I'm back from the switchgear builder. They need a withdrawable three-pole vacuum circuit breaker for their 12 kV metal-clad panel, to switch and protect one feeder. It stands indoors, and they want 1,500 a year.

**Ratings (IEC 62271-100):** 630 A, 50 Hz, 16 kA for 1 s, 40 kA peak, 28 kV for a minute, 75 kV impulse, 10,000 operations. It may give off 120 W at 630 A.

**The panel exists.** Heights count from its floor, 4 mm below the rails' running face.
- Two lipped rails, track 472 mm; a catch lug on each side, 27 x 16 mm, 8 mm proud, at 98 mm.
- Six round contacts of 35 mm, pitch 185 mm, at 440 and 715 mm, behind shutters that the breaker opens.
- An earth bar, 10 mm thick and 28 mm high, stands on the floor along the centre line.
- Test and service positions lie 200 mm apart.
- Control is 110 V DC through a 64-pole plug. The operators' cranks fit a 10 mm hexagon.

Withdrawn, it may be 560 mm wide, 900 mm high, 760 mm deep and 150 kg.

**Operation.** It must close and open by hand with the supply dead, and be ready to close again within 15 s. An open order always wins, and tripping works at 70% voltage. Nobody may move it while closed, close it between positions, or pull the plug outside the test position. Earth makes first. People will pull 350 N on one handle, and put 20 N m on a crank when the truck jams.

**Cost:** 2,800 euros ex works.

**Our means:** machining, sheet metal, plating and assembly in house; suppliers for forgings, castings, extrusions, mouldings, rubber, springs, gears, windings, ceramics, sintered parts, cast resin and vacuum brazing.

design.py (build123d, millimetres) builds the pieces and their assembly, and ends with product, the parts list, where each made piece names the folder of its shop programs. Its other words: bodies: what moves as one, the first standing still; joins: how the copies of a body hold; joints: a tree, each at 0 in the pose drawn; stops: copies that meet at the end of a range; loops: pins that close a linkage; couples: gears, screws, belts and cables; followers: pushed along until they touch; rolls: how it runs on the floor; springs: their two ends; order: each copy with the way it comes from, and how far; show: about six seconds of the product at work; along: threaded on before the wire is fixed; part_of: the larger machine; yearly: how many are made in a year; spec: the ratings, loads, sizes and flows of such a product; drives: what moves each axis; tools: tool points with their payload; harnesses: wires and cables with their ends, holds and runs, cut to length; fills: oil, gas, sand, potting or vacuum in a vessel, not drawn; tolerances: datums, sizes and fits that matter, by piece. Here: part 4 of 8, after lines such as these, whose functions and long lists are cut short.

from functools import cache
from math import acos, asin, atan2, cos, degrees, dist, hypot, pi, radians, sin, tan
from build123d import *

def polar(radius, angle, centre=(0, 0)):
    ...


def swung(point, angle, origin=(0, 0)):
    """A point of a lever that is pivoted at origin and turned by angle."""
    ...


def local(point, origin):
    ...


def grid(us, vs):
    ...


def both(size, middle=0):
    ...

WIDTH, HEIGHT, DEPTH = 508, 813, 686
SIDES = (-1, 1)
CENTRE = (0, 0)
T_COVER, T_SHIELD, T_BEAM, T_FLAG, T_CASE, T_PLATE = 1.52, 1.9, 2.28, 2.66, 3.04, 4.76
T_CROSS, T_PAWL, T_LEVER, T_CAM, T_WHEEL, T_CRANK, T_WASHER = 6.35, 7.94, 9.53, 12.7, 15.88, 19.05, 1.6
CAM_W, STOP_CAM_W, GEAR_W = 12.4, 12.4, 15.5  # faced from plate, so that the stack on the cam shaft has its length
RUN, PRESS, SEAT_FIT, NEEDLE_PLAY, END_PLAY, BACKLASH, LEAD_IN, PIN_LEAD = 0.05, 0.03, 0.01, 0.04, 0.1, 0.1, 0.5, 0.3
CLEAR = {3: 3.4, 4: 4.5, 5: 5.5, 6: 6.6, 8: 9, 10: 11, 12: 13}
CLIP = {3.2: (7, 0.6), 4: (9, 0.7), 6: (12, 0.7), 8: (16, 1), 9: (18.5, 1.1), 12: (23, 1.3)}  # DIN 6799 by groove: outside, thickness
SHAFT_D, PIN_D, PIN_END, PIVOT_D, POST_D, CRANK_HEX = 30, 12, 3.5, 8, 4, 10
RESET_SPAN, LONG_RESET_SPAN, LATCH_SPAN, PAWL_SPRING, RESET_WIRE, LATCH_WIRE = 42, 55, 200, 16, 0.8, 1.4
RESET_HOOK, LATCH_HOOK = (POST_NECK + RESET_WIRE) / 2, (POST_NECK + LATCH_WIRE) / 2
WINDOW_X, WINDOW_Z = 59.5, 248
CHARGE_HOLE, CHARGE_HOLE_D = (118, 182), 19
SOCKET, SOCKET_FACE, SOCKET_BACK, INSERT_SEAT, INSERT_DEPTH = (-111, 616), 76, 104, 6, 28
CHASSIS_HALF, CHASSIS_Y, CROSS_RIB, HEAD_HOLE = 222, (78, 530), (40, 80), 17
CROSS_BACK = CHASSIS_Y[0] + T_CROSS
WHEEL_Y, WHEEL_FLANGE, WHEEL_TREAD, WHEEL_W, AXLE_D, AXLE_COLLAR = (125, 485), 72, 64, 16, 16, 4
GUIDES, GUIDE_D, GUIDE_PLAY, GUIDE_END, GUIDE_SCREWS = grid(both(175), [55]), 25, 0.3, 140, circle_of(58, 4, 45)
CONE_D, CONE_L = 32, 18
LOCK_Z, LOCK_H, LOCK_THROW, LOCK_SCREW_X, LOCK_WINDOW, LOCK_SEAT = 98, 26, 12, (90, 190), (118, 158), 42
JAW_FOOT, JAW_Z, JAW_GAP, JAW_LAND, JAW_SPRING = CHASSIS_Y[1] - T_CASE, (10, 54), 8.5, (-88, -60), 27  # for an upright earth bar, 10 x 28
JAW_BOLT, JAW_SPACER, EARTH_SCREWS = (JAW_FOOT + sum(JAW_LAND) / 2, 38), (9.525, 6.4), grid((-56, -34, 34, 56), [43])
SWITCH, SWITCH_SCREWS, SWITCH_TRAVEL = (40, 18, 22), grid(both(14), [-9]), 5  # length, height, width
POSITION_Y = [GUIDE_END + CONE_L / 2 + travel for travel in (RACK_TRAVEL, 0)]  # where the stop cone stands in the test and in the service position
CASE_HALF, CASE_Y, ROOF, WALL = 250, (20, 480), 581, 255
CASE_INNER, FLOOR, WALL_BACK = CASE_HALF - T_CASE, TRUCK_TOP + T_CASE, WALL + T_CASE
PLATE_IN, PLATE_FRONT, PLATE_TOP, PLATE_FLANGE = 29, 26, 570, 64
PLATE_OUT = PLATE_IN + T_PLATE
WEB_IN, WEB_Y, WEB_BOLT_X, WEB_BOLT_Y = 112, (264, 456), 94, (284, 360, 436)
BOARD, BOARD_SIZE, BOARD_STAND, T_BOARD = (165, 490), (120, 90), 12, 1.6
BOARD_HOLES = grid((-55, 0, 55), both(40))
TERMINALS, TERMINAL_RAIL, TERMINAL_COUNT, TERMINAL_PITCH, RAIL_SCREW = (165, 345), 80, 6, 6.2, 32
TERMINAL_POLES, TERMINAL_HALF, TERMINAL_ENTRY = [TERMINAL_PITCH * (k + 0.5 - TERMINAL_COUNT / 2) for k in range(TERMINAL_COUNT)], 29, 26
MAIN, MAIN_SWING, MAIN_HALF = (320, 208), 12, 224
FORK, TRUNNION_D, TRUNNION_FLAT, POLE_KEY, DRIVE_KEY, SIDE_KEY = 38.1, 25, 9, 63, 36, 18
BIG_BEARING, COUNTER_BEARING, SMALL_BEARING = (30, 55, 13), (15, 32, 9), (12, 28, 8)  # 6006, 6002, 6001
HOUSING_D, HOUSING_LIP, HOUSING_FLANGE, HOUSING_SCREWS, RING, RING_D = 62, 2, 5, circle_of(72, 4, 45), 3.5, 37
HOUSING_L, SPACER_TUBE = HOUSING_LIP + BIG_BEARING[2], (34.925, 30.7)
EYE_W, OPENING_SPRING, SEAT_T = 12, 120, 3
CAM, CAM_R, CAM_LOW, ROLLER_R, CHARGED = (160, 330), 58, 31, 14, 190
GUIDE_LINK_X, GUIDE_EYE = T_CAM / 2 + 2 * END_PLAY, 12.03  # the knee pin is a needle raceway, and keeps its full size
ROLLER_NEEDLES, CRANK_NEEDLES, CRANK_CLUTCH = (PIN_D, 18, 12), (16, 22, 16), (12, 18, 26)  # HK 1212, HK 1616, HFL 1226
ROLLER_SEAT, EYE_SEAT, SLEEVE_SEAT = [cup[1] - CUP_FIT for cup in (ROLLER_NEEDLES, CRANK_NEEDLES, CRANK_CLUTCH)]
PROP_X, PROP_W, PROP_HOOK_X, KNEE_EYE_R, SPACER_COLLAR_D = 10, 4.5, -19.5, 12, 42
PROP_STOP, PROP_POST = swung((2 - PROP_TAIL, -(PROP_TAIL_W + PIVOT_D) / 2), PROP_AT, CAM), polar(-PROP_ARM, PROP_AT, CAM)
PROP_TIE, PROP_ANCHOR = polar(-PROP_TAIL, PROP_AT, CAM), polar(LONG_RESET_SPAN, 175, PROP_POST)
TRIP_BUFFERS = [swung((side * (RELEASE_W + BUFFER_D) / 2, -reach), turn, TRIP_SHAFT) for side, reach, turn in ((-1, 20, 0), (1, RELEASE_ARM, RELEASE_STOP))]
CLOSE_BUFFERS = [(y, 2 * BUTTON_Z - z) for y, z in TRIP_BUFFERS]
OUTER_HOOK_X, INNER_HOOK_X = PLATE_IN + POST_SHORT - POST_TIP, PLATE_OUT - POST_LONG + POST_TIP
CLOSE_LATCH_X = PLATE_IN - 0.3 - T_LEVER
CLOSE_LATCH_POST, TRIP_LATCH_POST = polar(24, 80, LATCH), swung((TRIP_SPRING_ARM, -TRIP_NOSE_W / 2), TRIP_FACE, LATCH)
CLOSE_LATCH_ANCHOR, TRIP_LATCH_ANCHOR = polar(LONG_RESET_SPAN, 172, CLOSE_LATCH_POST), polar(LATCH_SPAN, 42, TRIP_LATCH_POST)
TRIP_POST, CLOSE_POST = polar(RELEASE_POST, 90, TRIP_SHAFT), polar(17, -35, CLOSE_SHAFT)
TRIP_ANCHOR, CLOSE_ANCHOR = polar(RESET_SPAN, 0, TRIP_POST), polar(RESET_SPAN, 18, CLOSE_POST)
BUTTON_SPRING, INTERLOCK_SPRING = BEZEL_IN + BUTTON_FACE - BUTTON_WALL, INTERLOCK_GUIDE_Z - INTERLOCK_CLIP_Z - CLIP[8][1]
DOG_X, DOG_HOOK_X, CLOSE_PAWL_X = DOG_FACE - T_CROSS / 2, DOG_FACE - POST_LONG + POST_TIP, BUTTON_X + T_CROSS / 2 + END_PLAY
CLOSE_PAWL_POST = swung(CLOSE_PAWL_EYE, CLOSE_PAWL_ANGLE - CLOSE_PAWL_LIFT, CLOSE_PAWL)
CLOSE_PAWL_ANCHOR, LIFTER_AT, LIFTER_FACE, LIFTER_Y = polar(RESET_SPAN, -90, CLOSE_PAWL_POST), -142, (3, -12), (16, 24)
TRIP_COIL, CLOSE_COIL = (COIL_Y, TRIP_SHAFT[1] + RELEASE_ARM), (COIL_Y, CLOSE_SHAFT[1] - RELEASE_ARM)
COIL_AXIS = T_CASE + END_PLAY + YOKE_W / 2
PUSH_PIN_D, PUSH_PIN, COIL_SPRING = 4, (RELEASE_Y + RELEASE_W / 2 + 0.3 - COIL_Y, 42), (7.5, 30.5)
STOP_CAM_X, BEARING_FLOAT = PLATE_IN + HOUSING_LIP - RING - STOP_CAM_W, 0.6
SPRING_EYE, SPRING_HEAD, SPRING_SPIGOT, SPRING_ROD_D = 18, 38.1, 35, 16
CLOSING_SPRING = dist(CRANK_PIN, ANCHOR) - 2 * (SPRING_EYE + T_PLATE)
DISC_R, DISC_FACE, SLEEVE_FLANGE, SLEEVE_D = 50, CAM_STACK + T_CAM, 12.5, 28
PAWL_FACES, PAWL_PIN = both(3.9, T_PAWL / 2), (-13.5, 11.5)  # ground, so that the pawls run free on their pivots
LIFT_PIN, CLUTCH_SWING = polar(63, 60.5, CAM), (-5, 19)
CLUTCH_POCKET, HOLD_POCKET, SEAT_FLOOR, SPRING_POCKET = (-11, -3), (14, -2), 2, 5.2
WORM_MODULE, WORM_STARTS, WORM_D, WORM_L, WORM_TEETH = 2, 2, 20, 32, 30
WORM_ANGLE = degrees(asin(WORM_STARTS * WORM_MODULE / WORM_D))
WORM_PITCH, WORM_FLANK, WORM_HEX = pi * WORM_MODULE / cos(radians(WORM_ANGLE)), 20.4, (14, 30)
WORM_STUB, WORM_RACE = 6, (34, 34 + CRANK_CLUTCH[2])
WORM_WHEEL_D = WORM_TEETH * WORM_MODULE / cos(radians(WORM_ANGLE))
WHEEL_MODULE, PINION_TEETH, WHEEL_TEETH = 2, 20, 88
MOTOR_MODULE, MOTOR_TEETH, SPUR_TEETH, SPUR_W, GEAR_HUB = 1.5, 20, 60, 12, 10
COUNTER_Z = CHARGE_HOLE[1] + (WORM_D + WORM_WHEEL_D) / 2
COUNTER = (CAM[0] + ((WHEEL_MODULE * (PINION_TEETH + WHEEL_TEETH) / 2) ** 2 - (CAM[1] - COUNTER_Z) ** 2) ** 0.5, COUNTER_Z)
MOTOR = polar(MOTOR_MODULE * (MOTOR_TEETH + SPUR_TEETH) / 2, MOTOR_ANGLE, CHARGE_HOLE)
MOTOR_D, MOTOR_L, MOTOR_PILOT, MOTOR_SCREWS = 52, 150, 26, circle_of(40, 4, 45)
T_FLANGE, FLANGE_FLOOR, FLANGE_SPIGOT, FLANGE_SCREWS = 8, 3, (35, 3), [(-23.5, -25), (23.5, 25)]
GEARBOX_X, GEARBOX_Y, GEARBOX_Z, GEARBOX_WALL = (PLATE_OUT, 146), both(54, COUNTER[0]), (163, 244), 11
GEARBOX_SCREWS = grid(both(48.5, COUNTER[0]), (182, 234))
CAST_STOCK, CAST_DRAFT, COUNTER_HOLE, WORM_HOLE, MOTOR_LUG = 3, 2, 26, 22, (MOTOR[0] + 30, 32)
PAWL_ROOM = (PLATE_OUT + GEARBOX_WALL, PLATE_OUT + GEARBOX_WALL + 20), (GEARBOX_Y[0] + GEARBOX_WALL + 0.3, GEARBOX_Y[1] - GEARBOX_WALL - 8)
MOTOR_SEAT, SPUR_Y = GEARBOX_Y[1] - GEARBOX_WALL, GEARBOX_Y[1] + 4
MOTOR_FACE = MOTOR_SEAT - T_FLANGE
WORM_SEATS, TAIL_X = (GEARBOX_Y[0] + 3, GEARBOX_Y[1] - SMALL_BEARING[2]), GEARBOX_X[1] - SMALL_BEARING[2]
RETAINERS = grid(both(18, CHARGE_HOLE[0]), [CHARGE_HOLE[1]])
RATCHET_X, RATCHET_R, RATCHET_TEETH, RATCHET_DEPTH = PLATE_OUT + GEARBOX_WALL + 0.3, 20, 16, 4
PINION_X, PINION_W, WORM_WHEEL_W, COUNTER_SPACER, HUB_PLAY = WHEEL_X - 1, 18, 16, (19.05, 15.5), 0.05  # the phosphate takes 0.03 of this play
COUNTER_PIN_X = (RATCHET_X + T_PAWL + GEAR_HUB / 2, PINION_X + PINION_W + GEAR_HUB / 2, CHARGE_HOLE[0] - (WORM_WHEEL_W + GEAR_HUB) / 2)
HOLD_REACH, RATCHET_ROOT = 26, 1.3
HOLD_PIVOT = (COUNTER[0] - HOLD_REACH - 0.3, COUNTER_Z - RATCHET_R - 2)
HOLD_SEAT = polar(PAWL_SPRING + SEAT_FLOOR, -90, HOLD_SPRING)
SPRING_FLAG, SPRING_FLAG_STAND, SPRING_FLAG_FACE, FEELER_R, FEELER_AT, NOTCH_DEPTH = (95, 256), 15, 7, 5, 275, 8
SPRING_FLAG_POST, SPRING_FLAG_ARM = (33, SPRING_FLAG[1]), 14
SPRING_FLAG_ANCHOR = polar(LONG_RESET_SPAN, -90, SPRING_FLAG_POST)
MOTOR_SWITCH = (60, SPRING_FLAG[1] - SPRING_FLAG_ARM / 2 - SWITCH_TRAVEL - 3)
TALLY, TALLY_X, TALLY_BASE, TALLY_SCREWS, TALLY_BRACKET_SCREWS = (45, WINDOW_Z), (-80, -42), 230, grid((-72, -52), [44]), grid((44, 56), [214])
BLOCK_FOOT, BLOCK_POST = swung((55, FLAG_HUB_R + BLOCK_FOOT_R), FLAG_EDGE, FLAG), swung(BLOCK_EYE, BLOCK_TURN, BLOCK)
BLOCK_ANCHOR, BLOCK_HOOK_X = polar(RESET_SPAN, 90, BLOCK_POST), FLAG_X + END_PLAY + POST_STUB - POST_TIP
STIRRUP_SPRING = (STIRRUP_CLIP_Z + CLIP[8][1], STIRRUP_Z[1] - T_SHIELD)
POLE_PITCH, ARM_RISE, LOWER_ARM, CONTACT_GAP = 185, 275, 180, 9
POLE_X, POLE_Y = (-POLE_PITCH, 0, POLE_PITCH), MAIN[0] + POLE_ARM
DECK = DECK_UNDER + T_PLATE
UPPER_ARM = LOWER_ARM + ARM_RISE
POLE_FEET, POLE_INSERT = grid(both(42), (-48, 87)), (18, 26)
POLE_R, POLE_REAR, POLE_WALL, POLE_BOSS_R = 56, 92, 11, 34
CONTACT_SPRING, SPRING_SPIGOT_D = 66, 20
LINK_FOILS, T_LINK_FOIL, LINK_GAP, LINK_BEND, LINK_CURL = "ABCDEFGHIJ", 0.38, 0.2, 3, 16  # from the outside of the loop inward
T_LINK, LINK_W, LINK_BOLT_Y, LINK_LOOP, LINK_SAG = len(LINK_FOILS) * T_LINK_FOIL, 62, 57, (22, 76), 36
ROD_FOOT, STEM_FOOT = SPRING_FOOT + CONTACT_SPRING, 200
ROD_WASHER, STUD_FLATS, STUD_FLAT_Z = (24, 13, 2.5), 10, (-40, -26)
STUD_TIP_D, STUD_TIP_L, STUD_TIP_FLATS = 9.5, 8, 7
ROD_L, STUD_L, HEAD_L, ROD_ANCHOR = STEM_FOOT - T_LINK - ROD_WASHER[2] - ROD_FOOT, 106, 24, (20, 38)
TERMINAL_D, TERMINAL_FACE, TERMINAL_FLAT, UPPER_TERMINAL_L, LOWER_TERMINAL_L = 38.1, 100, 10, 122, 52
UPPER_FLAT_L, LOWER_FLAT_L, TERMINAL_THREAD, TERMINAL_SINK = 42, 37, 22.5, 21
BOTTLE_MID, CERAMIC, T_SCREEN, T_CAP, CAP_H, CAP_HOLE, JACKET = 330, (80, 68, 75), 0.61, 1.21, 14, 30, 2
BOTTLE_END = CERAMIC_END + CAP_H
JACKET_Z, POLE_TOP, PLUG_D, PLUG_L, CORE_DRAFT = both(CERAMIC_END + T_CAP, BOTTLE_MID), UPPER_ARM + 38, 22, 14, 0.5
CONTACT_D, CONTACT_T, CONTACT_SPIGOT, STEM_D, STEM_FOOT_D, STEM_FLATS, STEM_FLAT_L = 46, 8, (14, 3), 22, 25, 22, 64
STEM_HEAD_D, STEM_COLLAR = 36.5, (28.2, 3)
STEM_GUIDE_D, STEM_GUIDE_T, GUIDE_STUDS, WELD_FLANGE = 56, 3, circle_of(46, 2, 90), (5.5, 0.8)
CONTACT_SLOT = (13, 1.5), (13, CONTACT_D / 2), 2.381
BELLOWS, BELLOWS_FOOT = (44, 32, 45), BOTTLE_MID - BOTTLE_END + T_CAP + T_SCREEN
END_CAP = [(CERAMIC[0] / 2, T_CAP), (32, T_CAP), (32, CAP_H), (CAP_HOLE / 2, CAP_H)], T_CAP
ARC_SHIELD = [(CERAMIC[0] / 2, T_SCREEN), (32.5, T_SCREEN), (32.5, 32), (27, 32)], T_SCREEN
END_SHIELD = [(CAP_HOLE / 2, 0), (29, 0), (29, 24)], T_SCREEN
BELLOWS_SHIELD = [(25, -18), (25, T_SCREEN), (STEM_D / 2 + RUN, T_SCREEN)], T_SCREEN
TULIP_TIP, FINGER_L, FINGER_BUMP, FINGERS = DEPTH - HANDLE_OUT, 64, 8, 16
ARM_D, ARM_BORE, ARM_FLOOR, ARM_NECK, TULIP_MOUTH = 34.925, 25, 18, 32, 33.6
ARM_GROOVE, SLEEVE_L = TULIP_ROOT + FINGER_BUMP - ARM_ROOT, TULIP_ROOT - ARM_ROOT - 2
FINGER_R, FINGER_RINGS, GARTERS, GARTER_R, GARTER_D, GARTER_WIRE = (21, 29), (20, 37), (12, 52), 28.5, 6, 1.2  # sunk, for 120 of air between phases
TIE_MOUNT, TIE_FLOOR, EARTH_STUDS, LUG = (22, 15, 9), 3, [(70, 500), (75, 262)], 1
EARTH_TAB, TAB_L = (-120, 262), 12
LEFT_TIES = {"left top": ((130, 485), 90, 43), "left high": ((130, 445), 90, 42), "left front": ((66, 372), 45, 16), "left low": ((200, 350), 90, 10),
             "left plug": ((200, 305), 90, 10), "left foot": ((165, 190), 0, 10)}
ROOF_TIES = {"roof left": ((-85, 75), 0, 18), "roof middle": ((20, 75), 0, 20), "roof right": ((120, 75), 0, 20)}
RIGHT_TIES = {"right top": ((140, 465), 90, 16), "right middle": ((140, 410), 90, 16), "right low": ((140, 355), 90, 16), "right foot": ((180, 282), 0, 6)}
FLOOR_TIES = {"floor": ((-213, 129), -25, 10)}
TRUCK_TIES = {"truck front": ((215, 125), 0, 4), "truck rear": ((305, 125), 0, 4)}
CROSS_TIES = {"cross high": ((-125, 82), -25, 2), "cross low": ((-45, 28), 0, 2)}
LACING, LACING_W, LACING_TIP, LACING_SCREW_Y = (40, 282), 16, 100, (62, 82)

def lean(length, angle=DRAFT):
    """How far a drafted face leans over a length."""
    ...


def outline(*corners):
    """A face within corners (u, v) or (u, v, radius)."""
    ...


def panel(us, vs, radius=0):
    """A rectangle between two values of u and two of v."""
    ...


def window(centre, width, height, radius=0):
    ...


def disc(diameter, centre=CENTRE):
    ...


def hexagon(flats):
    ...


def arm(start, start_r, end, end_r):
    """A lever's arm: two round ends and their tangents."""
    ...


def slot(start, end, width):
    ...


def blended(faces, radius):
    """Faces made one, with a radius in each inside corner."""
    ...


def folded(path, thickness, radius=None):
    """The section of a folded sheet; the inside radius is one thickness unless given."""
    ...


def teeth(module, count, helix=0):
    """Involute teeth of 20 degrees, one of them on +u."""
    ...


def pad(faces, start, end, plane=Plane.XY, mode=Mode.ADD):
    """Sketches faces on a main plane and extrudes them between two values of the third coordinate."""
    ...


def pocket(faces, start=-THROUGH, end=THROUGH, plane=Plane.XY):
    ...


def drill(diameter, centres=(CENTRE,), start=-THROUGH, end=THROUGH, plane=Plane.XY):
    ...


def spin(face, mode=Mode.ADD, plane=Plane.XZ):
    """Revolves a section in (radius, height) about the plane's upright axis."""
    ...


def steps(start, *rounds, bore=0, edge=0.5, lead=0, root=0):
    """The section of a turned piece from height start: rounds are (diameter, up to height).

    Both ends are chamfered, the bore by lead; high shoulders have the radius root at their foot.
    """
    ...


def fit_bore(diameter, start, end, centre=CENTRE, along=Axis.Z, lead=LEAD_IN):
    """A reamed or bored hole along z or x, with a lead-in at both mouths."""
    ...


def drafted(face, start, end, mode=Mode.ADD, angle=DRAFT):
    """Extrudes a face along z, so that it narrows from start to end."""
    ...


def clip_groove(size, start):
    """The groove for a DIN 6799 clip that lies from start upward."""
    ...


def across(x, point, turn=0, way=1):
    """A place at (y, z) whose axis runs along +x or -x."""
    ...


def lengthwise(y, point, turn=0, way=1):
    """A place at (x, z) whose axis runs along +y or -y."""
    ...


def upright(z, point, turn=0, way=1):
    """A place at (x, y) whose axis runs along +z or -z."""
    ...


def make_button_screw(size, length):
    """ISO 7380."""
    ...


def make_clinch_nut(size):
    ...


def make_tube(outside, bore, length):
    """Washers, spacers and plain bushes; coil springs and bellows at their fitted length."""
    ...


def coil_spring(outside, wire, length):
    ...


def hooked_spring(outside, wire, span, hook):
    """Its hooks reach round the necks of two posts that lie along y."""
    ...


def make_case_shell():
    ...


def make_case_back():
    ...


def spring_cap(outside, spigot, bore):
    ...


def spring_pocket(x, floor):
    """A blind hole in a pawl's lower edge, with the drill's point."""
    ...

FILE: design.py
def make_charge_flag():
    """Its upright finger lifts the close pawl unless the spring is charged."""
    feeler, elbow, face = local(polar(DISC_R + FEELER_R, FEELER_AT, CAM), SPRING_FLAG), (68, 0), SPRING_FLAG_FACE - SPRING_FLAG[0]
    heel, tip = [local(swung((POST_D / 2, v), LIFTER_AT, CLOSE_PAWL_POST), SPRING_FLAG) for v in LIFTER_FACE]
    front, rear = [y - SPRING_FLAG[0] for y in LIFTER_Y]
    with BuildPart() as flag:
        pad([arm(CENTRE, 10, elbow, 6), arm(elbow, 6, feeler, FEELER_R)], 0, T_FLAG)
        pad(outline((front, 0), (rear + 3, 0), (rear, heel[1] - 9, 4), (*heel, 1), (*tip, 1), (front, tip[1] - 7, 4)), 0, T_FLAG)
        pad(folded([(face, 26), (face, 0), CENTRE], T_FLAG), *both(SPRING_FLAG_ARM / 2), Plane.XZ)
        drill(PIVOT_D + 0.2)
        drill(POST_D, [local(SPRING_FLAG_POST, SPRING_FLAG)])
    return flag.part


def make_flag_plate():
    with BuildPart() as plate:
        with BuildSketch():
            RectangleRounded(36, 24, 2)
        extrude(amount=1)
    return plate.part


def make_counter():
    """About its lever's pivot; z = 0 is its right side."""
    front, width = 3 - TALLY[0], TALLY_X[0] - TALLY_X[1]
    with BuildPart() as counter:
        pad(panel((front, 12), (TALLY_BASE - WINDOW_Z, 12), 3), width, 0)
        pocket([window((0, width / 2 + 5.5 * k), 7, 4.5) for k in range(-2, 3)], front, front + 1, Plane.YZ)
        drill(4, start=-12)
        drill(4, [(y - TALLY[0], x - TALLY_X[1]) for x, y in TALLY_SCREWS], end=TALLY_BASE - WINDOW_Z + 9, plane=Plane.XZ)
    return counter.part


def make_counter_lever():
    with BuildPart() as lever:
        pad(disc(4 - RUN), -11.9, 1)
        pad([disc(9), slot(CENTRE, (33, 0), 4)], 0.5, 3)
    return lever.part


def make_counter_bracket():
    with BuildPart() as bracket:
        pad(folded([(-PLATE_OUT, TALLY_BASE - 23), (-PLATE_OUT, TALLY_BASE), (TALLY_X[0], TALLY_BASE)], T_SHIELD), 37, 63, Plane.XZ)
        drill(CLEAR[4], TALLY_SCREWS)
        drill(CLEAR[4], TALLY_BRACKET_SCREWS, plane=Plane.YZ)
    return bracket.part


def make_motor_switch():
    length, height, width = SWITCH
    with BuildPart() as switch:
        pad(panel(both(length / 2), (-height, 0), 2), 0, width)
        drill(8, [(0, SPRING_FLAG_STAND + T_FLAG / 2)], 1 - height, plane=Plane.XZ)
        drill(CLEAR[4], SWITCH_SCREWS)
    return switch.part


# ---------------------------------------------------------------- charging gears


def gear_housing_casting():
    """A frame with a lug for the motor, parted at the motor's axis; the faces to be milled have stock."""
    (left, right), (front, rear), wall, stock = GEARBOX_X, GEARBOX_Y, GEARBOX_WALL, CAST_STOCK
    frame = panel((left - stock, right + stock), (front - 2, rear + stock), 5)
    lug = panel((right - wall + 1, MOTOR_LUG[0]), (MOTOR_SEAT - stock, rear + stock), 4)
    with BuildPart() as casting:
        for end, side in zip(GEARBOX_Z, SIDES):
            drafted(frame, MOTOR[1], end, angle=CAST_DRAFT)
            drafted(blended([frame, lug], 4), MOTOR[1], MOTOR[1] + side * MOTOR_LUG[1], angle=CAST_DRAFT)
            drafted(panel((left + wall + stock, right - wall), (front + wall, rear - wall), 6), MOTOR[1], end, Mode.SUBTRACT, -CAST_DRAFT)
    return casting.part


def make_gear_housing():
    (left, right), (front, rear), wall = GEARBOX_X, GEARBOX_Y, GEARBOX_WALL
    casting = gear_housing_casting()
    with BuildPart() as housing:
        add(casting)
        pad(outline((left, 0), (right, 0), (right, MOTOR_SEAT), (WIDTH, MOTOR_SEAT), (WIDTH, rear), (left, rear)), *GEARBOX_Z, mode=Mode.INTERSECT)
        pocket(panel(*PAWL_ROOM, 8.5))
        drill(SMALL_BEARING[1], [COUNTER], left, right, Plane.YZ)  # the tail bearing floats in it
        drill(COUNTER_BEARING[1], [COUNTER], left, left + COUNTER_BEARING[2], Plane.YZ)  # the side plate closes this seat
        drill(WORM_HOLE, [CHARGE_HOLE], plane=Plane.XZ)
        drill(SMALL_BEARING[1], [CHARGE_HOLE], WORM_SEATS[0], plane=Plane.XZ)
        drill(4, RETAINERS, rear - 7.5, plane=Plane.XZ)
        drill(FLANGE_SPIGOT[0], [MOTOR], plane=Plane.XZ)
        drill(5, [swung(at, 0, MOTOR) for at in FLANGE_SCREWS], plane=Plane.XZ)
        drill(6, GEARBOX_SCREWS, left, left + 15, Plane.YZ)
        drill(6, [HOLD_PIVOT], left, left + wall, Plane.YZ)
        drill(5, [HOLD_SEAT], left, left + wall, Plane.YZ)
    return housing.part


def worm_shaft_section():
    (start, end), (front, rear), journal = both(WORM_L / 2, COUNTER[0]), WORM_SEATS, SMALL_BEARING[0]
    return steps(WORM_HEX[0] - 4, (CRANK_CLUTCH[0], front - 1), (journal + SEAT_FIT, front + SMALL_BEARING[2]), (14.5, start), (WORM_D + 2 * WORM_MODULE, end), (14.5, rear),
                 (journal + SEAT_FIT, SPUR_Y + SPUR_W + GEAR_HUB), root=1)


def worm_shaft_blank():
    """With the stub that keeps the crank sleeve on."""
    tip, shoulder, stub, race = WORM_HEX[0] - 4, WORM_RACE[0] + END_PLAY, WORM_STUB / 2 - RUN, CRANK_CLUTCH[0] / 2
    with BuildPart() as blank:
        spin(worm_shaft_section())
        spin(outline((stub - LEAD_IN, tip), (stub, tip + LEAD_IN), (stub, shoulder, 1), (race - LEAD_IN, shoulder), (race, shoulder + 2 * LEAD_IN), (race, tip)), Mode.SUBTRACT)
        clip_groove(4, WORM_HEX[0] - END_PLAY - CLIP[4][1] - 0.05)
    return blank.part

def make_worm_shaft():
    """Left-handed, so that the crank turns clockwise; z counts from the cover."""
    halves = [(WORM_D / 2 + rise, WORM_PITCH / 4 + BACKLASH + lean(rise, WORM_FLANK)) for rise in (-1.25 * WORM_MODULE, 1.15 * WORM_MODULE)]
    with BuildPart() as groove:
        with BuildLine():
            Helix(WORM_STARTS * WORM_PITCH, WORM_STARTS * WORM_PITCH, WORM_D / 2, lefthand=True)
        with BuildSketch(Plane.XZ):
            add(outline(*halves, *[(radius, -half) for radius, half in halves[::-1]]))
        sweep(is_frenet=True)
    blank = worm_shaft_blank()
    with BuildPart() as shaft:
        add(blank)
        drill(4, [(0, SPUR_Y + SPUR_W + GEAR_HUB / 2)], plane=Plane.XZ)
        with Locations([(0, 0, COUNTER[0] + k * WORM_PITCH) for k in range(-4, 3)]):
            add(groove.part, mode=Mode.SUBTRACT)
    return shaft.part


def crank_sleeve_section():
    (floor, end), stub, seat, rim = WORM_RACE, WORM_STUB / 2, SLEEVE_SEAT / 2, 12.7
    return outline((stub, WORM_HEX[0]), (7, WORM_HEX[0]), (7, WORM_HEX[1]), (rim, WORM_HEX[1], 1), (rim, end, 0.5), (seat + LEAD_IN, end), (seat, end - LEAD_IN), (seat, floor),
                   (stub + 1, floor), (stub + 1, floor - 1), (stub, floor - 1))


def make_crank_sleeve():
    """Takes the hand crank. Its roller clutch runs free when the motor charges, or if the crank is turned the wrong way."""
    with BuildPart() as sleeve:
        spin(crank_sleeve_section())
        pocket(disc(WORM_D) - hexagon(CRANK_HEX), *WORM_HEX)
    return sleeve.part


def hub_section(width, bore):
    return outline(CENTRE, (bore + 0.9, 0), (bore + 0.9, width), (bore, width, 0.8), (bore, width + GEAR_HUB - 0.5), (bore - 0.5, width + GEAR_HUB), (0, width + GEAR_HUB))


def hubbed(profile, width, bore, pin):
    """A toothed wheel with a hub for a cross pin."""
    with BuildPart() as wheel:
        pad(profile, 0, width)
        spin(hub_section(width, bore))
        fit_bore(bore, 0, width + GEAR_HUB)
        drill(pin, [(0, width + GEAR_HUB / 2)], plane=Plane.XZ)
    return wheel.part


def make_spur_gear():
    return hubbed(teeth(MOTOR_MODULE, SPUR_TEETH), SPUR_W, SMALL_BEARING[0], 4)


def make_charging_pinion():
    return hubbed(teeth(WHEEL_MODULE, PINION_TEETH), PINION_W, COUNTER_BEARING[0], 5)


def make_ratchet():
    corners = [(*polar(radius, 360 * k / RATCHET_TEETH), root) for k in range(RATCHET_TEETH) for radius, root in ((RATCHET_R - RATCHET_DEPTH, RATCHET_ROOT), (RATCHET_R, 0))]
    return hubbed(outline(*corners), T_PAWL, COUNTER_BEARING[0], 5)


def make_holding_pawl():
    tip = COUNTER_Z - RATCHET_R + RATCHET_DEPTH - HOLD_PIVOT[1] - 0.15
    with BuildPart() as pawl:
        pad([disc(16), outline((0, -7), (HOLD_REACH, -2, 1), (HOLD_REACH, tip, RATCHET_ROOT), (17, 0.5, 6), (0, 6))], *PAWL_FACES)
        drill(PIVOT_D)
        spring_pocket(*HOLD_POCKET)
    return pawl.part


def make_motor_pinion():
    with BuildPart() as pinion:
        pad(teeth(MOTOR_MODULE, MOTOR_TEETH), 0, SPUR_W)
        pad(disc(25), SPUR_W, SPUR_W + GEAR_HUB)
        fit_bore(PIN_D, 0, SPUR_W + GEAR_HUB)
        drill(5, [(0, SPUR_W + GEAR_HUB / 2)], 0, plane=Plane.YZ)
    return pinion.part


def make_worm_wheel():
    twist, half = degrees(2 * WORM_WHEEL_W * tan(radians(WORM_ANGLE)) / WORM_WHEEL_D), WORM_WHEEL_W / 2
    profile = Pos(Z=-half) * Rot(Z=twist / 2) * teeth(WORM_MODULE, WORM_TEETH, WORM_ANGLE)
    with BuildPart() as wheel:
        add(Solid.extrude_linear_with_rotation(profile, (0, 0, -half), (0, 0, WORM_WHEEL_W), -twist))
        pad(disc(2 * COUNTER_BEARING[0]), -half - GEAR_HUB, 0)
        fit_bore(COUNTER_BEARING[0], -half - GEAR_HUB, half)
        drill(5, [(0, -half - GEAR_HUB / 2)], plane=Plane.XZ)
    return wheel.part


def make_countershaft():
    """Only the bearings' seats are tight; the three hubs slide and turn on it until their pins are driven."""
    bore, _, width = COUNTER_BEARING
    with BuildPart() as shaft:
        spin(steps(PLATE_OUT - 3, (19.05, PLATE_OUT), (bore + SEAT_FIT, PLATE_OUT + width), (bore - HUB_PLAY, TAIL_X), (SMALL_BEARING[0] + SEAT_FIT, GEARBOX_X[1] + 3.5)))
        chamfer(shaft.edges().filter_by_position(Axis.Z, *both(0.01, TAIL_X)).sort_by(SortBy.LENGTH)[-1], PIN_LEAD)
        clip_groove(9, GEARBOX_X[1] + END_PLAY)
        drill(5, grid([0], COUNTER_PIN_X), plane=Plane.XZ)
    return shaft.part


def make_motor_flange():
    """Two screws free it from the front, and the motor comes out with its pinion; z = 0 is the motor's face."""
    ears = [(u, -v) for u, v in FLANGE_SCREWS]
    with BuildPart() as flange:
        pad([arm(CENTRE, MOTOR_D / 2 + 2, ear, 5) for ear in ears], 0, T_FLANGE)
        pad(disc(FLANGE_SPIGOT[0] - RUN), T_FLANGE, T_FLANGE + FLANGE_SPIGOT[1])
        drill(MOTOR_PILOT)
        drill(CLEAR[5], MOTOR_SCREWS + ears)
        drill(9.5, MOTOR_SCREWS, FLANGE_FLOOR)
    return flange.part


def make_motor_case():
    with BuildPart() as case:
        spin(steps(-MOTOR_L, (MOTOR_D - 6, 12 - MOTOR_L), (MOTOR_D - 1, -42), (MOTOR_D, 0), (MOTOR_PILOT - RUN, 3), edge=1))
        drill(PIN_D + RUN, start=-20)
        drill(5, MOTOR_SCREWS, -10)
    return case.part


def make_motor_shaft():
    end = SPUR_Y + SPUR_W - MOTOR_FACE
    with BuildPart() as shaft:
        spin(steps(-19.9, (PIN_D, end)))
        pocket(panel((PIN_D / 2 - 1, PIN_D), both(PIN_D)), end - 25)
    return shaft.part


# ---------------------------------------------------------------- springs, seats and spacers


def make_closing_spring():
    return coil_spring(52, 8, CLOSING_SPRING)


def make_opening_spring():
    return coil_spring(40, 5.5, OPENING_SPRING)


def make_contact_spring():
    return coil_spring(34, 6.5, CONTACT_SPRING)


@cache
def make_reset_spring():
    return hooked_spring(8, RESET_WIRE, RESET_SPAN, RESET_HOOK)


@cache
def make_long_reset_spring():
    return hooked_spring(8, RESET_WIRE, LONG_RESET_SPAN, RESET_HOOK)


def make_trip_latch_spring():
    return hooked_spring(10, LATCH_WIRE, LATCH_SPAN, LATCH_HOOK)


def make_pawl_spring():
    return coil_spring(5, 0.5, PAWL_SPRING)


def make_button_spring():
    return coil_spring(13, 0.9, BUTTON_SPRING)


def make_coil_spring():
    return coil_spring(5.7, 0.5, COIL_SPRING[1] - COIL_SPRING[0])


def make_lock_spring():
    return coil_spring(5.8, 0.7, 2 * LOCK_SEAT)


def make_interlock_spring():
    return coil_spring(15.5, 1.2, INTERLOCK_SPRING)


def make_stirrup_spring():
    return coil_spring(12.5, 0.8, STIRRUP_SPRING[1] - STIRRUP_SPRING[0])


def make_jaw_spring():
    return coil_spring(14, 2.5, JAW_SPRING)


def make_jaw_spacer():
    return make_tube(*JAW_SPACER, JAW_GAP)


def make_closing_spring_seat():
    return make_tube(52, SPRING_SPIGOT - 2 * PRESS, T_PLATE)


def make_opening_spring_cap():
    return spring_cap(41, 28, 10.2)


def make_contact_spring_seat():
    return spring_cap(34, SPRING_SPIGOT_D, 12.5)


def make_shaft_ring():
    return make_tube(RING_D, SHAFT_D + 0.2, RING)


def make_main_shaft_spacer():
    return make_tube(*SPACER_TUBE, WEB_IN + HOUSING_LIP - FORK / 2 - T_CAM)


def cam_spacer(end):
    """A prop latch turns on it, beside its collar; z counts from the middle of the cam."""
    with BuildPart() as spacer:
        spin(steps(CAM_W / 2, (SPACER_COLLAR_D, PROP_X - 2 * END_PLAY), (RING_D - RUN, end), bore=SHAFT_D + RUN, edge=0.3))
    return spacer.part


def make_long_cam_spacer():
    return cam_spacer(PLATE_IN + HOUSING_LIP)


def make_short_cam_spacer():
    return cam_spacer(STOP_CAM_X)


def make_countershaft_spacer():
    return make_tube(*COUNTER_SPACER, RATCHET_X - PLATE_OUT - COUNTER_BEARING[2])


def make_long_latch_spacer():
    return make_tube(15.875, PIN_D + 0.2, PLATE_IN - GUIDE_LINK_X - END_PLAY)


def make_short_latch_spacer():
    return make_tube(15.875, PIN_D + 0.2, CLOSE_LATCH_X - GUIDE_LINK_X - END_PLAY)


# ---------------------------------------------------------------- control circuit


def make_control_board():
    """Anti-pump relay, varistors and the motor's rectifier."""
    with BuildPart() as board:
        with BuildSketch():
            RectangleRounded(*BOARD_SIZE, 2)
        extrude(amount=T_BOARD)
        drill(3.2, BOARD_HOLES)
    return board.part


@cache
def make_tie_mount():
    """The bundle lies along x."""
    length, width, height = TIE_MOUNT
    with BuildPart() as mount:
        pad(window(CENTRE, length, width, 2), 0, height)
        pocket(panel(both(4), (TIE_FLOOR, height - 1.8)), plane=Plane.XZ)
        drill(CLEAR[3])
        drill(6.5, start=TIE_FLOOR)
    return mount.part


def make_earth_tab():
    """DIN 46244, 6.3 x 0.8, on a foot for spot welding."""
    with BuildPart() as tab:
        pad(folded([(-0.4, TAB_L), (-0.4, 0), (9, 0)], 0.8), *both(3.15), Plane.YZ)
    return tab.part


def make_lacing_bar():
    """Keeps the leads of the close coil, the motor and its switch in front of the gears."""
    with BuildPart() as bar:
        pad(folded([(LACING_TIP, LACING[0]), (CASE_INNER, LACING[0]), (CASE_INNER, LACING_SCREW_Y[1] + 8)], T_PLATE), *both(LACING_W / 2, LACING[1]))
        drill(4, grid(LACING_SCREW_Y, [LACING[1]]), plane=Plane.YZ)
    return bar.part


def make_terminal_rail():
    """EN 60715, 35 x 7.5."""
    with BuildPart() as rail:
        pad(folded([(-17.5, 6.5), (-13.5, 6.5), (-13.5, 0), (13.5, 0), (13.5, 6.5), (17.5, 6.5)], 1, 0.5), *both(TERMINAL_RAIL / 2), Plane.YZ)
        drill(5.3, grid(both(RAIL_SCREW), [0]))
    return rail.part


def make_terminal_strip():
    """Each block's lever swings up with its fuse, and bares the clamping screws."""
    half = TERMINAL_HALF
    with BuildPart() as strip:
        pad(outline((-half, 4), (half, 4), (half, 40), (24, 47), (24, 73, 4), (-24, 73, 4), (-24, 47), (-half, 40)), *both(TERMINAL_COUNT * TERMINAL_PITCH / 2), Plane.YZ)
        pocket([panel(both(17.65), (6.3, 7.5)), panel(both(16), (0, 7))], plane=Plane.YZ)
        pocket([window((x + TERMINAL_PITCH / 2, 0), 0.4, 2 * half) for x in TERMINAL_POLES[:-1]], 47)
        for side in SIDES:
            pocket(Sketch([window((x, TERMINAL_ENTRY), 3.6, 6) for x in TERMINAL_POLES]), side * 15, side * (half + 1), Plane.XZ)
    return strip.part


# ---------------------------------------------------------------- poles


def drawn_cup(path, thickness):
    with BuildPart() as cup:
        spin(folded(path, thickness, 2 * thickness))
    return cup.part


@cache
def make_end_cap():
    """Its iron-nickel-cobalt alloy shrinks from the braze as the alumina does. The furnace jig centres caps, shields and tubes by their common rim."""
    return drawn_cup(*END_CAP)


@cache
def make_arc_shield():
    """Its soft copper flange gives way between the two ceramic tubes, which back each other."""
    return drawn_cup(*ARC_SHIELD)


@cache
def make_end_shield():
    """Its hole is the end cap's: the fixed stem's pilot centres the upper one, the furnace jig the lower."""
    return drawn_cup(*END_SHIELD)


def make_bellows():
    return make_tube(*BELLOWS)


@cache
def make_bellows_shield():
    return drawn_cup(*BELLOWS_SHIELD)


@cache
def make_ceramic_tube():
    with BuildPart() as tube:
        spin(steps(0, (CERAMIC[0], CERAMIC[2]), bore=CERAMIC[1]))
    return tube.part


def contact_section():
    socket, floor = CONTACT_SPIGOT[0] / 2, CONTACT_T - CONTACT_SPIGOT[1]
    return outline((0, 1), (6, 1), (7, 0), (16, 0), (CONTACT_D / 2, 1, 2), (CONTACT_D / 2, CONTACT_T, 2), (socket, CONTACT_T), (socket, floor), (0, floor))


@cache
def make_moving_contact():
    """z = 0 is its face. The slots make the arc run round."""
    with BuildPart() as contact:
        spin(contact_section())
        pocket([Rot(Z=90 * k) * slot(*CONTACT_SLOT) for k in range(4)])
    return contact.part


@cache
def make_fixed_contact():
    """Its slots lie over those of the moving contact."""
    moving = make_moving_contact()
    with BuildPart() as contact:
        mirror(moving, Plane.XZ)
    return contact.part


@cache
def make_fixed_stem():
    """z = 0 is the back of its contact."""
    start = CONTACT_GAP / 2 + CONTACT_T
    cap, top = BOTTLE_END - start, UPPER_ARM - TERMINAL_FLAT - BOTTLE_MID - start
    with BuildPart() as stem:
        spin(steps(-CONTACT_SPIGOT[1], (CONTACT_SPIGOT[0] - RUN, 0), (STEM_D, cap - 3), (CAP_HOLE - 2 * RUN, cap), (STEM_HEAD_D, top)))
        drill(10, start=top - 26)
    return stem.part


@cache
def make_moving_stem():
    shoulder, top = BELLOWS_FOOT + BELLOWS[2] - STEM_FOOT, BOTTLE_MID - CONTACT_GAP / 2 - CONTACT_T - STEM_FOOT
    with BuildPart() as stem:
        spin(steps(0, (STEM_FOOT_D, shoulder - STEM_COLLAR[1]), (STEM_COLLAR[0], shoulder), (STEM_D, top), (CONTACT_SPIGOT[0] - RUN, top + CONTACT_SPIGOT[1])))
        # Flats for the guide, and for the spanner that holds the stem on the bench while the push rod is tightened.
        pocket([panel((side * STEM_FLATS / 2, side * STEM_FOOT_D), both(STEM_FOOT_D)) for side in SIDES], end=STEM_FLAT_L)
        drill(12, end=24)
    return stem.part


@cache
def make_stem_guide():
    """Two studs on the end cap hold it up and keep it from turning. The radius at its spigot lies in a groove, clear of the cap's edge."""
    spigot, rim, under = CAP_HOLE / 2 - RUN, STEM_GUIDE_D / 2, -STEM_GUIDE_T
    with BuildPart() as guide:
        spin(outline((0, under), (rim, under), (rim, 0), (spigot + 2, 0), (spigot + 1.2, -0.7, 0.8), (spigot, -0.7, 0.7), (spigot - lean(12.7), 12), (0, 12)))
        drafted(disc(STEM_FOOT_D + 0.5) & window(CENTRE, STEM_FLATS + 0.5, CAP_HOLE), 12, under, Mode.SUBTRACT)
        drill(CLEAR[4], GUIDE_STUDS)
        drill(WELD_FLANGE[0] + 1, GUIDE_STUDS, -WELD_FLANGE[1] - 0.2)
    return guide.part


def terminal_blank(length, flat):
    """z = 0 is the arm's seat; the flat faces +y, which is downward in the pole."""
    with BuildPart() as blank:
        spin(outline((0, -length), (TERMINAL_D / 2, -length, 3), (TERMINAL_D / 2, 0, 0.5), (0, 0)))
        spin(panel((TERMINAL_D / 2 - 1.5, TERMINAL_D), (-12, -7)), Mode.SUBTRACT)  # keys it in the resin
        pocket(panel(both(TERMINAL_D), (TERMINAL_FLAT, TERMINAL_D)), end=flat - length)
    return blank.part


@cache
def make_upper_terminal():
    blank = terminal_blank(UPPER_TERMINAL_L, UPPER_FLAT_L)
    with BuildPart() as terminal:
        add(blank)
        drill(12, start=-TERMINAL_THREAD)
        drill(CLEAR[10], [(0, -TERMINAL_FACE)], plane=Plane.XZ)
        drill(TERMINAL_SINK, [(0, -TERMINAL_FACE)], end=-7, plane=Plane.XZ)
    return terminal.part


@cache
def make_lower_terminal():
    blank = terminal_blank(LOWER_TERMINAL_L, LOWER_FLAT_L)
    with BuildPart() as terminal:
        add(blank)
        drill(12, start=-TERMINAL_THREAD)
        drill(10, [(0, LINK_BOLT_Y - TERMINAL_FACE)], TERMINAL_FLAT - 18, plane=Plane.XZ)
    return terminal.part


def skirt_outline(inset):
    half, rear = POLE_R - inset, POLE_REAR - inset
    return outline((-half, -half, half), (half, -half, half), (half, rear, half - 17), (-half, rear, half - 17))


def core(z):
    """A point of the tapered bore that takes the interrupter."""
    return CERAMIC[0] / 2 + JACKET + (JACKET_Z[1] - z) * tan(radians(CORE_DRAFT)), z


@cache
def make_jacket():
    """Moulded on the ceramic. It is greased and wedged in the housing, so that no air is left along the interrupter; its two beads are squeezed by 14 per cent."""
    beads = [corner for z in both(68, BOTTLE_MID) for corner in (core(z - 2), (CERAMIC[0] / 2 + (core(z)[0] - CERAMIC[0] / 2) / 0.85, z, 1), core(z + 2))]
    with BuildPart() as jacket:
        spin(outline(core(JACKET_Z[0]), *beads, core(JACKET_Z[1]), *grid([CERAMIC[0] / 2], JACKET_Z[::-1])))
    return jacket.part


@cache
def make_pole_cap():
    """Its plug is squeezed by a tenth."""
    plug = PLUG_D / 2 + 1.3
    with BuildPart() as cap:
        spin(outline((0, -PLUG_L), (plug, -PLUG_L, 4), (plug, 0), (18, 0), (18, 3, 2.5), (0, 3)))
    return cap.part


@cache
def insert_blank():
    """Knurled, and necked against pulling out."""
    diameter, length = POLE_INSERT
    with BuildPart() as blank:
        spin(steps(0, (diameter, 12), (diameter - 3, 17), (diameter, length)))
    return blank.part


@cache
def make_pole_housing():
    """An epoxy shell, cast round both terminals; the interrupter goes in from below."""
    barrel, ceiling, seat = POLE_R - 3, LOWER_ARM - TERMINAL_FLAT, UPPER_ARM - TERMINAL_FLAT
    sheds = [corner for z in range(250, 391, 28) for corner in ((barrel, z - 6, 2), (barrel + 8, z - 3, 2.5), (barrel + 8, z + 3, 2.5), (barrel, z + 6, 2))]
    terminals = [lengthwise(TERMINAL_FACE, (0, LOWER_ARM)) * terminal_blank(LOWER_TERMINAL_L, LOWER_FLAT_L),
                 lengthwise(TERMINAL_FACE, (0, UPPER_ARM)) * terminal_blank(UPPER_TERMINAL_L, UPPER_FLAT_L)]
    inserts = [Pos(*at) * insert_blank() for at in POLE_FEET]
    with BuildPart() as housing:
        pad(skirt_outline(0), 0, LOWER_ARM + POLE_BOSS_R + 12)
        fillet(housing.edges().group_by(Axis.Z)[-1], 8)
        pad(panel(both(POLE_R + 1), (POLE_FEET[0][1] - 14, POLE_FEET[1][1] + 14), 14), 0, POLE_INSERT[1] + 8)
        spin(outline((0, LOWER_ARM), (barrel, LOWER_ARM), *sheds, (barrel, UPPER_ARM - 35, 30), (barrel - 10, POLE_TOP, 24), (0, POLE_TOP)))
        for z in (LOWER_ARM, UPPER_ARM):
            spin(outline(CENTRE, (POLE_BOSS_R, 0), (POLE_BOSS_R - 2, TERMINAL_FACE - 2, 4), (0, TERMINAL_FACE - 2)), plane=Plane.XY.offset(z))
        for z, draft in ((0, -1), (ceiling, 0.5)):
            with BuildSketch(Plane.XY.offset(z)):
                add(skirt_outline(POLE_WALL + draft))
        loft(mode=Mode.SUBTRACT)
        spin(outline((0, ceiling - 1), core(ceiling - 1), (*core(seat - 16), 10), (20, seat - 12, 3), (19, seat), (0, seat)), Mode.SUBTRACT)
        drill(PLUG_D, start=UPPER_ARM)
        add(terminals, mode=Mode.SUBTRACT)
        add(inserts, mode=Mode.SUBTRACT)
        drill(POLE_INSERT[0], POLE_FEET, end=1)
    return housing.part


@cache
def make_pole_insert():
    blank = insert_blank()
    with BuildPart() as insert:
        add(blank)
        drill(10, end=18)
    return insert.part


def link_path(letter):
    """The outer face of a foil, from the moving stem round the bolt to the lower terminal. The stroke strains it by 0.18 per cent at most."""
    layer, seat = LINK_FOILS.index(letter), LOWER_ARM - TERMINAL_FLAT
    packed, spread = layer * T_LINK_FOIL, layer * (T_LINK_FOIL + LINK_GAP)
    stem, terminal, bottom = STEM_FOOT - T_LINK + packed, seat - packed, seat - LINK_SAG + spread
    down, up, curl = LINK_LOOP[0] + spread, LINK_LOOP[1] - spread, LINK_CURL - spread
    return [(-14, stem), (down, stem, LINK_BEND + packed), (down, bottom, curl), (up, bottom, curl),
            (up, terminal, LINK_BEND + T_LINK - T_LINK_FOIL - packed), (LINK_BOLT_Y - 11, terminal)]


@cache
def make_link_foil(letter):
    """The flexible link's foils are press-welded to each other at both ends; in the loop they lie apart, so that each bends by itself."""
    with BuildPart() as foil:
        pad(folded(link_path(letter), T_LINK_FOIL, LINK_BEND), *both(LINK_W / 2), Plane.YZ)
        drill(CLEAR[12])
        drill(CLEAR[10], [(0, LINK_BOLT_Y)])  # for the bolt and, in line with it, for its key
    return foil.part


def rod_anchor(start, way):
    """The grooved and knurled end of an insert, as it lies in the push rod."""
    crest, root, length = ROD_ANCHOR[0] / 2, ROD_ANCHOR[0] / 2 - 3, ROD_ANCHOR[1]
    corners = (0, 0, 0), (crest, 0, 0), (crest, 10, 0), (root, 13, 1), (root, 17, 1), (crest, 20, 1), (crest, length, 5), (0, length, 0)
    return outline(*[(r, start + way * z, radius) for r, z, radius in corners])


@cache
def make_push_rod():
    sheds = [corner for z in range(24, 89, 16) for corner in ((18, z - 4, 2), (30, z - 2, 1.8), (30, z + 2, 1.8), (18, z + 4, 2))]
    with BuildPart() as rod:
        spin(outline((0, SEAT_T), (18, SEAT_T, 0.5), *sheds, (18, ROD_L - SEAT_T, 1), (0, ROD_L - SEAT_T)))
        spin(rod_anchor(SEAT_T, 1), Mode.SUBTRACT)
        spin(rod_anchor(ROD_L - SEAT_T, -1), Mode.SUBTRACT)
    return rod.part


@cache
def make_rod_stud():
    """z = 0 is the upper end of the contact spring."""
    with BuildPart() as stud:
        spin(steps(-STUD_L, (12, 2 * SEAT_T), edge=1))
        spin(steps(-STUD_L - STUD_TIP_L, (STUD_TIP_D, 0)))
        spin(rod_anchor(SEAT_T, 1))
        pocket([panel(both(12), (side * STUD_FLATS / 2, side * 12)) for side in SIDES], *STUD_FLAT_Z)  # the push rod is tightened here
        pocket([panel(both(12), (side * STUD_TIP_FLATS / 2, side * 12)) for side in SIDES], end=-STUD_L - 1)  # and held here while its nut is set, so the bellows isn't twisted
    return stud.part


@cache
def make_rod_head():
    """z = 0 bears on the washer under the flexible link."""
    with BuildPart() as head:
        spin(outline((0, -SEAT_T), (14, -SEAT_T), (14, 0), (6, 0), (6, HEAD_L - 1), (5, HEAD_L), (0, HEAD_L)))
        spin(rod_anchor(-SEAT_T, -1))
    return head.part


@cache
def make_contact_arm():
    with BuildPart() as tube:
        spin(steps(0, (ARM_D, ARM_GROOVE + FINGER_BUMP), bore=CLEAR[12], edge=1))
        drill(ARM_BORE, start=ARM_FLOOR)
        spin(outline(*[(ARM_NECK / 2 + rise, ARM_GROOVE + run) for rise, run in ((0, -2), (5, -8), (5, 8), (0, 2))]), Mode.SUBTRACT)
    return tube.part


@cache
def make_arm_sleeve():
    """Its bore opens from the waist to both ends; glue fills that room."""
    bore, rim = ARM_D / 2 + RUN, ARM_D / 2 + RUN + lean(SLEEVE_L / 2, 1)
    with BuildPart() as sleeve:
        spin(outline((bore, SLEEVE_L / 2), (rim, 0), (TERMINAL_D / 2 + 0.2, 0), (TERMINAL_D / 2 + 0.3, -2), (28, -2), (28, 1, 1.5),
                     (rim + 3.6, 1, 1.5), (rim + 1.6, SLEEVE_L, 1), (rim, SLEEVE_L)))
    return sleeve.part


@cache
def make_tulip_finger():
    """x counts from the tulip's axis."""
    (inner, outer), heel, toe, tip = FINGER_R, ARM_NECK / 2, TULIP_MOUTH / 2, FINGER_L - FINGER_BUMP
    with BuildPart() as finger:
        pad(outline((outer, 0, 3), (outer, FINGER_L, 3), (inner + 2, FINGER_L, 2), (toe, tip, 3), (toe, tip - 9, 3), (inner, tip - 15, 2),
                    (inner, 2 * FINGER_BUMP, 2), (heel, FINGER_BUMP + 2, 3), (heel, FINGER_BUMP - 2, 3), (inner, 0, 2)), *both(T_CASE / 2))
        pocket([window((inner, v), 2, T_COVER + 0.1) for v in FINGER_RINGS])
        pocket([slot((GARTER_R, v), (GARTER_R + GARTER_D, v), GARTER_D) for v in GARTERS])
    return finger.part


@cache
def make_tulip_ring():
    with BuildPart() as ring:
        with BuildSketch():
            Circle(FINGER_R[1] - 3)
            Circle(FINGER_R[0] - 2, mode=Mode.SUBTRACT)
            with PolarLocations(FINGER_R[0] + 5, FINGERS):
                Rectangle(8, T_CASE + 0.2, mode=Mode.SUBTRACT)
        extrude(amount=T_COVER / 2, both=True)
    return ring.part


@cache
def make_garter_spring():
    """It presses each finger with 24 N."""
    with BuildPart() as spring:
        with BuildSketch(Plane.XZ), Locations((GARTER_R, 0)):
            Circle(GARTER_D / 2)
            Circle(GARTER_D / 2 - GARTER_WIRE, mode=Mode.SUBTRACT)
        revolve(axis=Axis.Z, revolution_arc=358)
    return spring.part


# ---------------------------------------------------------------- assembly

POLES = [upright(DECK, (x, POLE_Y)) for x in POLE_X]
ARMS = grid(POLE_X, (DECK + LOWER_ARM, DECK + UPPER_ARM))
WHEELS = [across(side * CHASSIS_HALF, (y, WHEEL_FLANGE / 2), way=side) for side in SIDES for y in WHEEL_Y]
HOUSINGS = [across(PLATE_IN, CAM), *[across(side * WEB_IN, MAIN, way=side) for side in SIDES], across(-PLATE_IN, CAM, way=-1)]
POLE_LEVER_X = [x + side * (FORK + T_CAM) / 2 for x in POLE_X for side in SIDES]
COILS = [across(side * PLATE_OUT, coil, way=side) for side, coil in zip(SIDES, (TRIP_COIL, CLOSE_COIL))]
COIL_AXES = [coil * across(0, (0, COIL_AXIS)) for coil in COILS]
RESET_SPRINGS = [("trip shaft", -OUTER_HOOK_X, TRIP_POST, TRIP_ANCHOR), ("close shaft", DOG_HOOK_X, CLOSE_POST, CLOSE_ANCHOR),
                 ("close block", BLOCK_HOOK_X, BLOCK_POST, BLOCK_ANCHOR), ("close pawl", OUTER_HOOK_X, CLOSE_PAWL_POST, CLOSE_PAWL_ANCHOR)]
LONG_RESET_SPRINGS = [("close latch", INNER_HOOK_X, CLOSE_LATCH_POST, CLOSE_LATCH_ANCHOR), ("spring flag", OUTER_HOOK_X, SPRING_FLAG_POST, SPRING_FLAG_ANCHOR),
                      ("prop latch", PROP_HOOK_X, PROP_POST, PROP_ANCHOR)]
*BUFFER_PINS, LIFTING_PIN = STOP_PINS = [across(side * PLATE_OUT, at, 90, side) for side, pins in zip(SIDES, (TRIP_BUFFERS, [*CLOSE_BUFFERS, LIFT_PIN])) for at in pins]

CAP_STUDS = [pole * upright(BOTTLE_MID - BOTTLE_END, at, way=-1) for pole in POLES for at in GUIDE_STUDS]
PAWL_X = (DISC_FACE + END_PLAY, GEARBOX_X[0] + GEARBOX_WALL + END_PLAY)
POSITION_TIP, POSITION_TRAVEL = GUIDES[0][0] - CONE_D / 2, 3
TIE_MOUNTS = {name: (place(level, at, turn, way), wires) for ties, place, level, way in (
    (LEFT_TIES, across, -CASE_INNER, 1), (ROOF_TIES, upright, ROOF - T_CASE, -1), (RIGHT_TIES, across, CASE_INNER, -1), (FLOOR_TIES, upright, FLOOR, 1),
    (TRUCK_TIES, across, T_CASE - CHASSIS_HALF, 1), (CROSS_TIES, lengthwise, CROSS_BACK, 1))
    for name, (at, turn, wires) in ties.items()}


def in_bottles(height, flipped=False):
    """Places at the same distance below and above the middle of each interrupter, their axes pointing away from it."""
    return [pole * upright(BOTTLE_MID + side * height, CENTRE, way=-side if flipped else side) for side in SIDES for pole in POLES]


if __name__ == "__main__":
    socket = lengthwise(SOCKET_BACK, SOCKET, way=-1)
    insert = lengthwise(SOCKET_FACE + INSERT_SEAT, SOCKET, way=-1)
    board = lengthwise(WALL_BACK - BOARD_STAND, BOARD, way=-1)
    terminals = lengthwise(WALL, TERMINALS, way=-1)
    motor_switch = across(PLATE_OUT, MOTOR_SWITCH)
    motor = lengthwise(MOTOR_FACE, MOTOR, 180 / MOTOR_TEETH)
    position_switches = [across(T_CASE - CHASSIS_HALF, (y, GUIDES[0][1])) for y in POSITION_Y]
    frame_bolt, frame_nut, small_nut, small_washer = make_button_screw(8, 16), make_clinch_nut(8), make_clinch_nut(6), make_tube(12, 6.4, T_WASHER)

    assembly = Compound(children=[
        Pos() * make_case_shell(),  # Case shell-1
        Pos() * make_case_back(),  # Case back-1
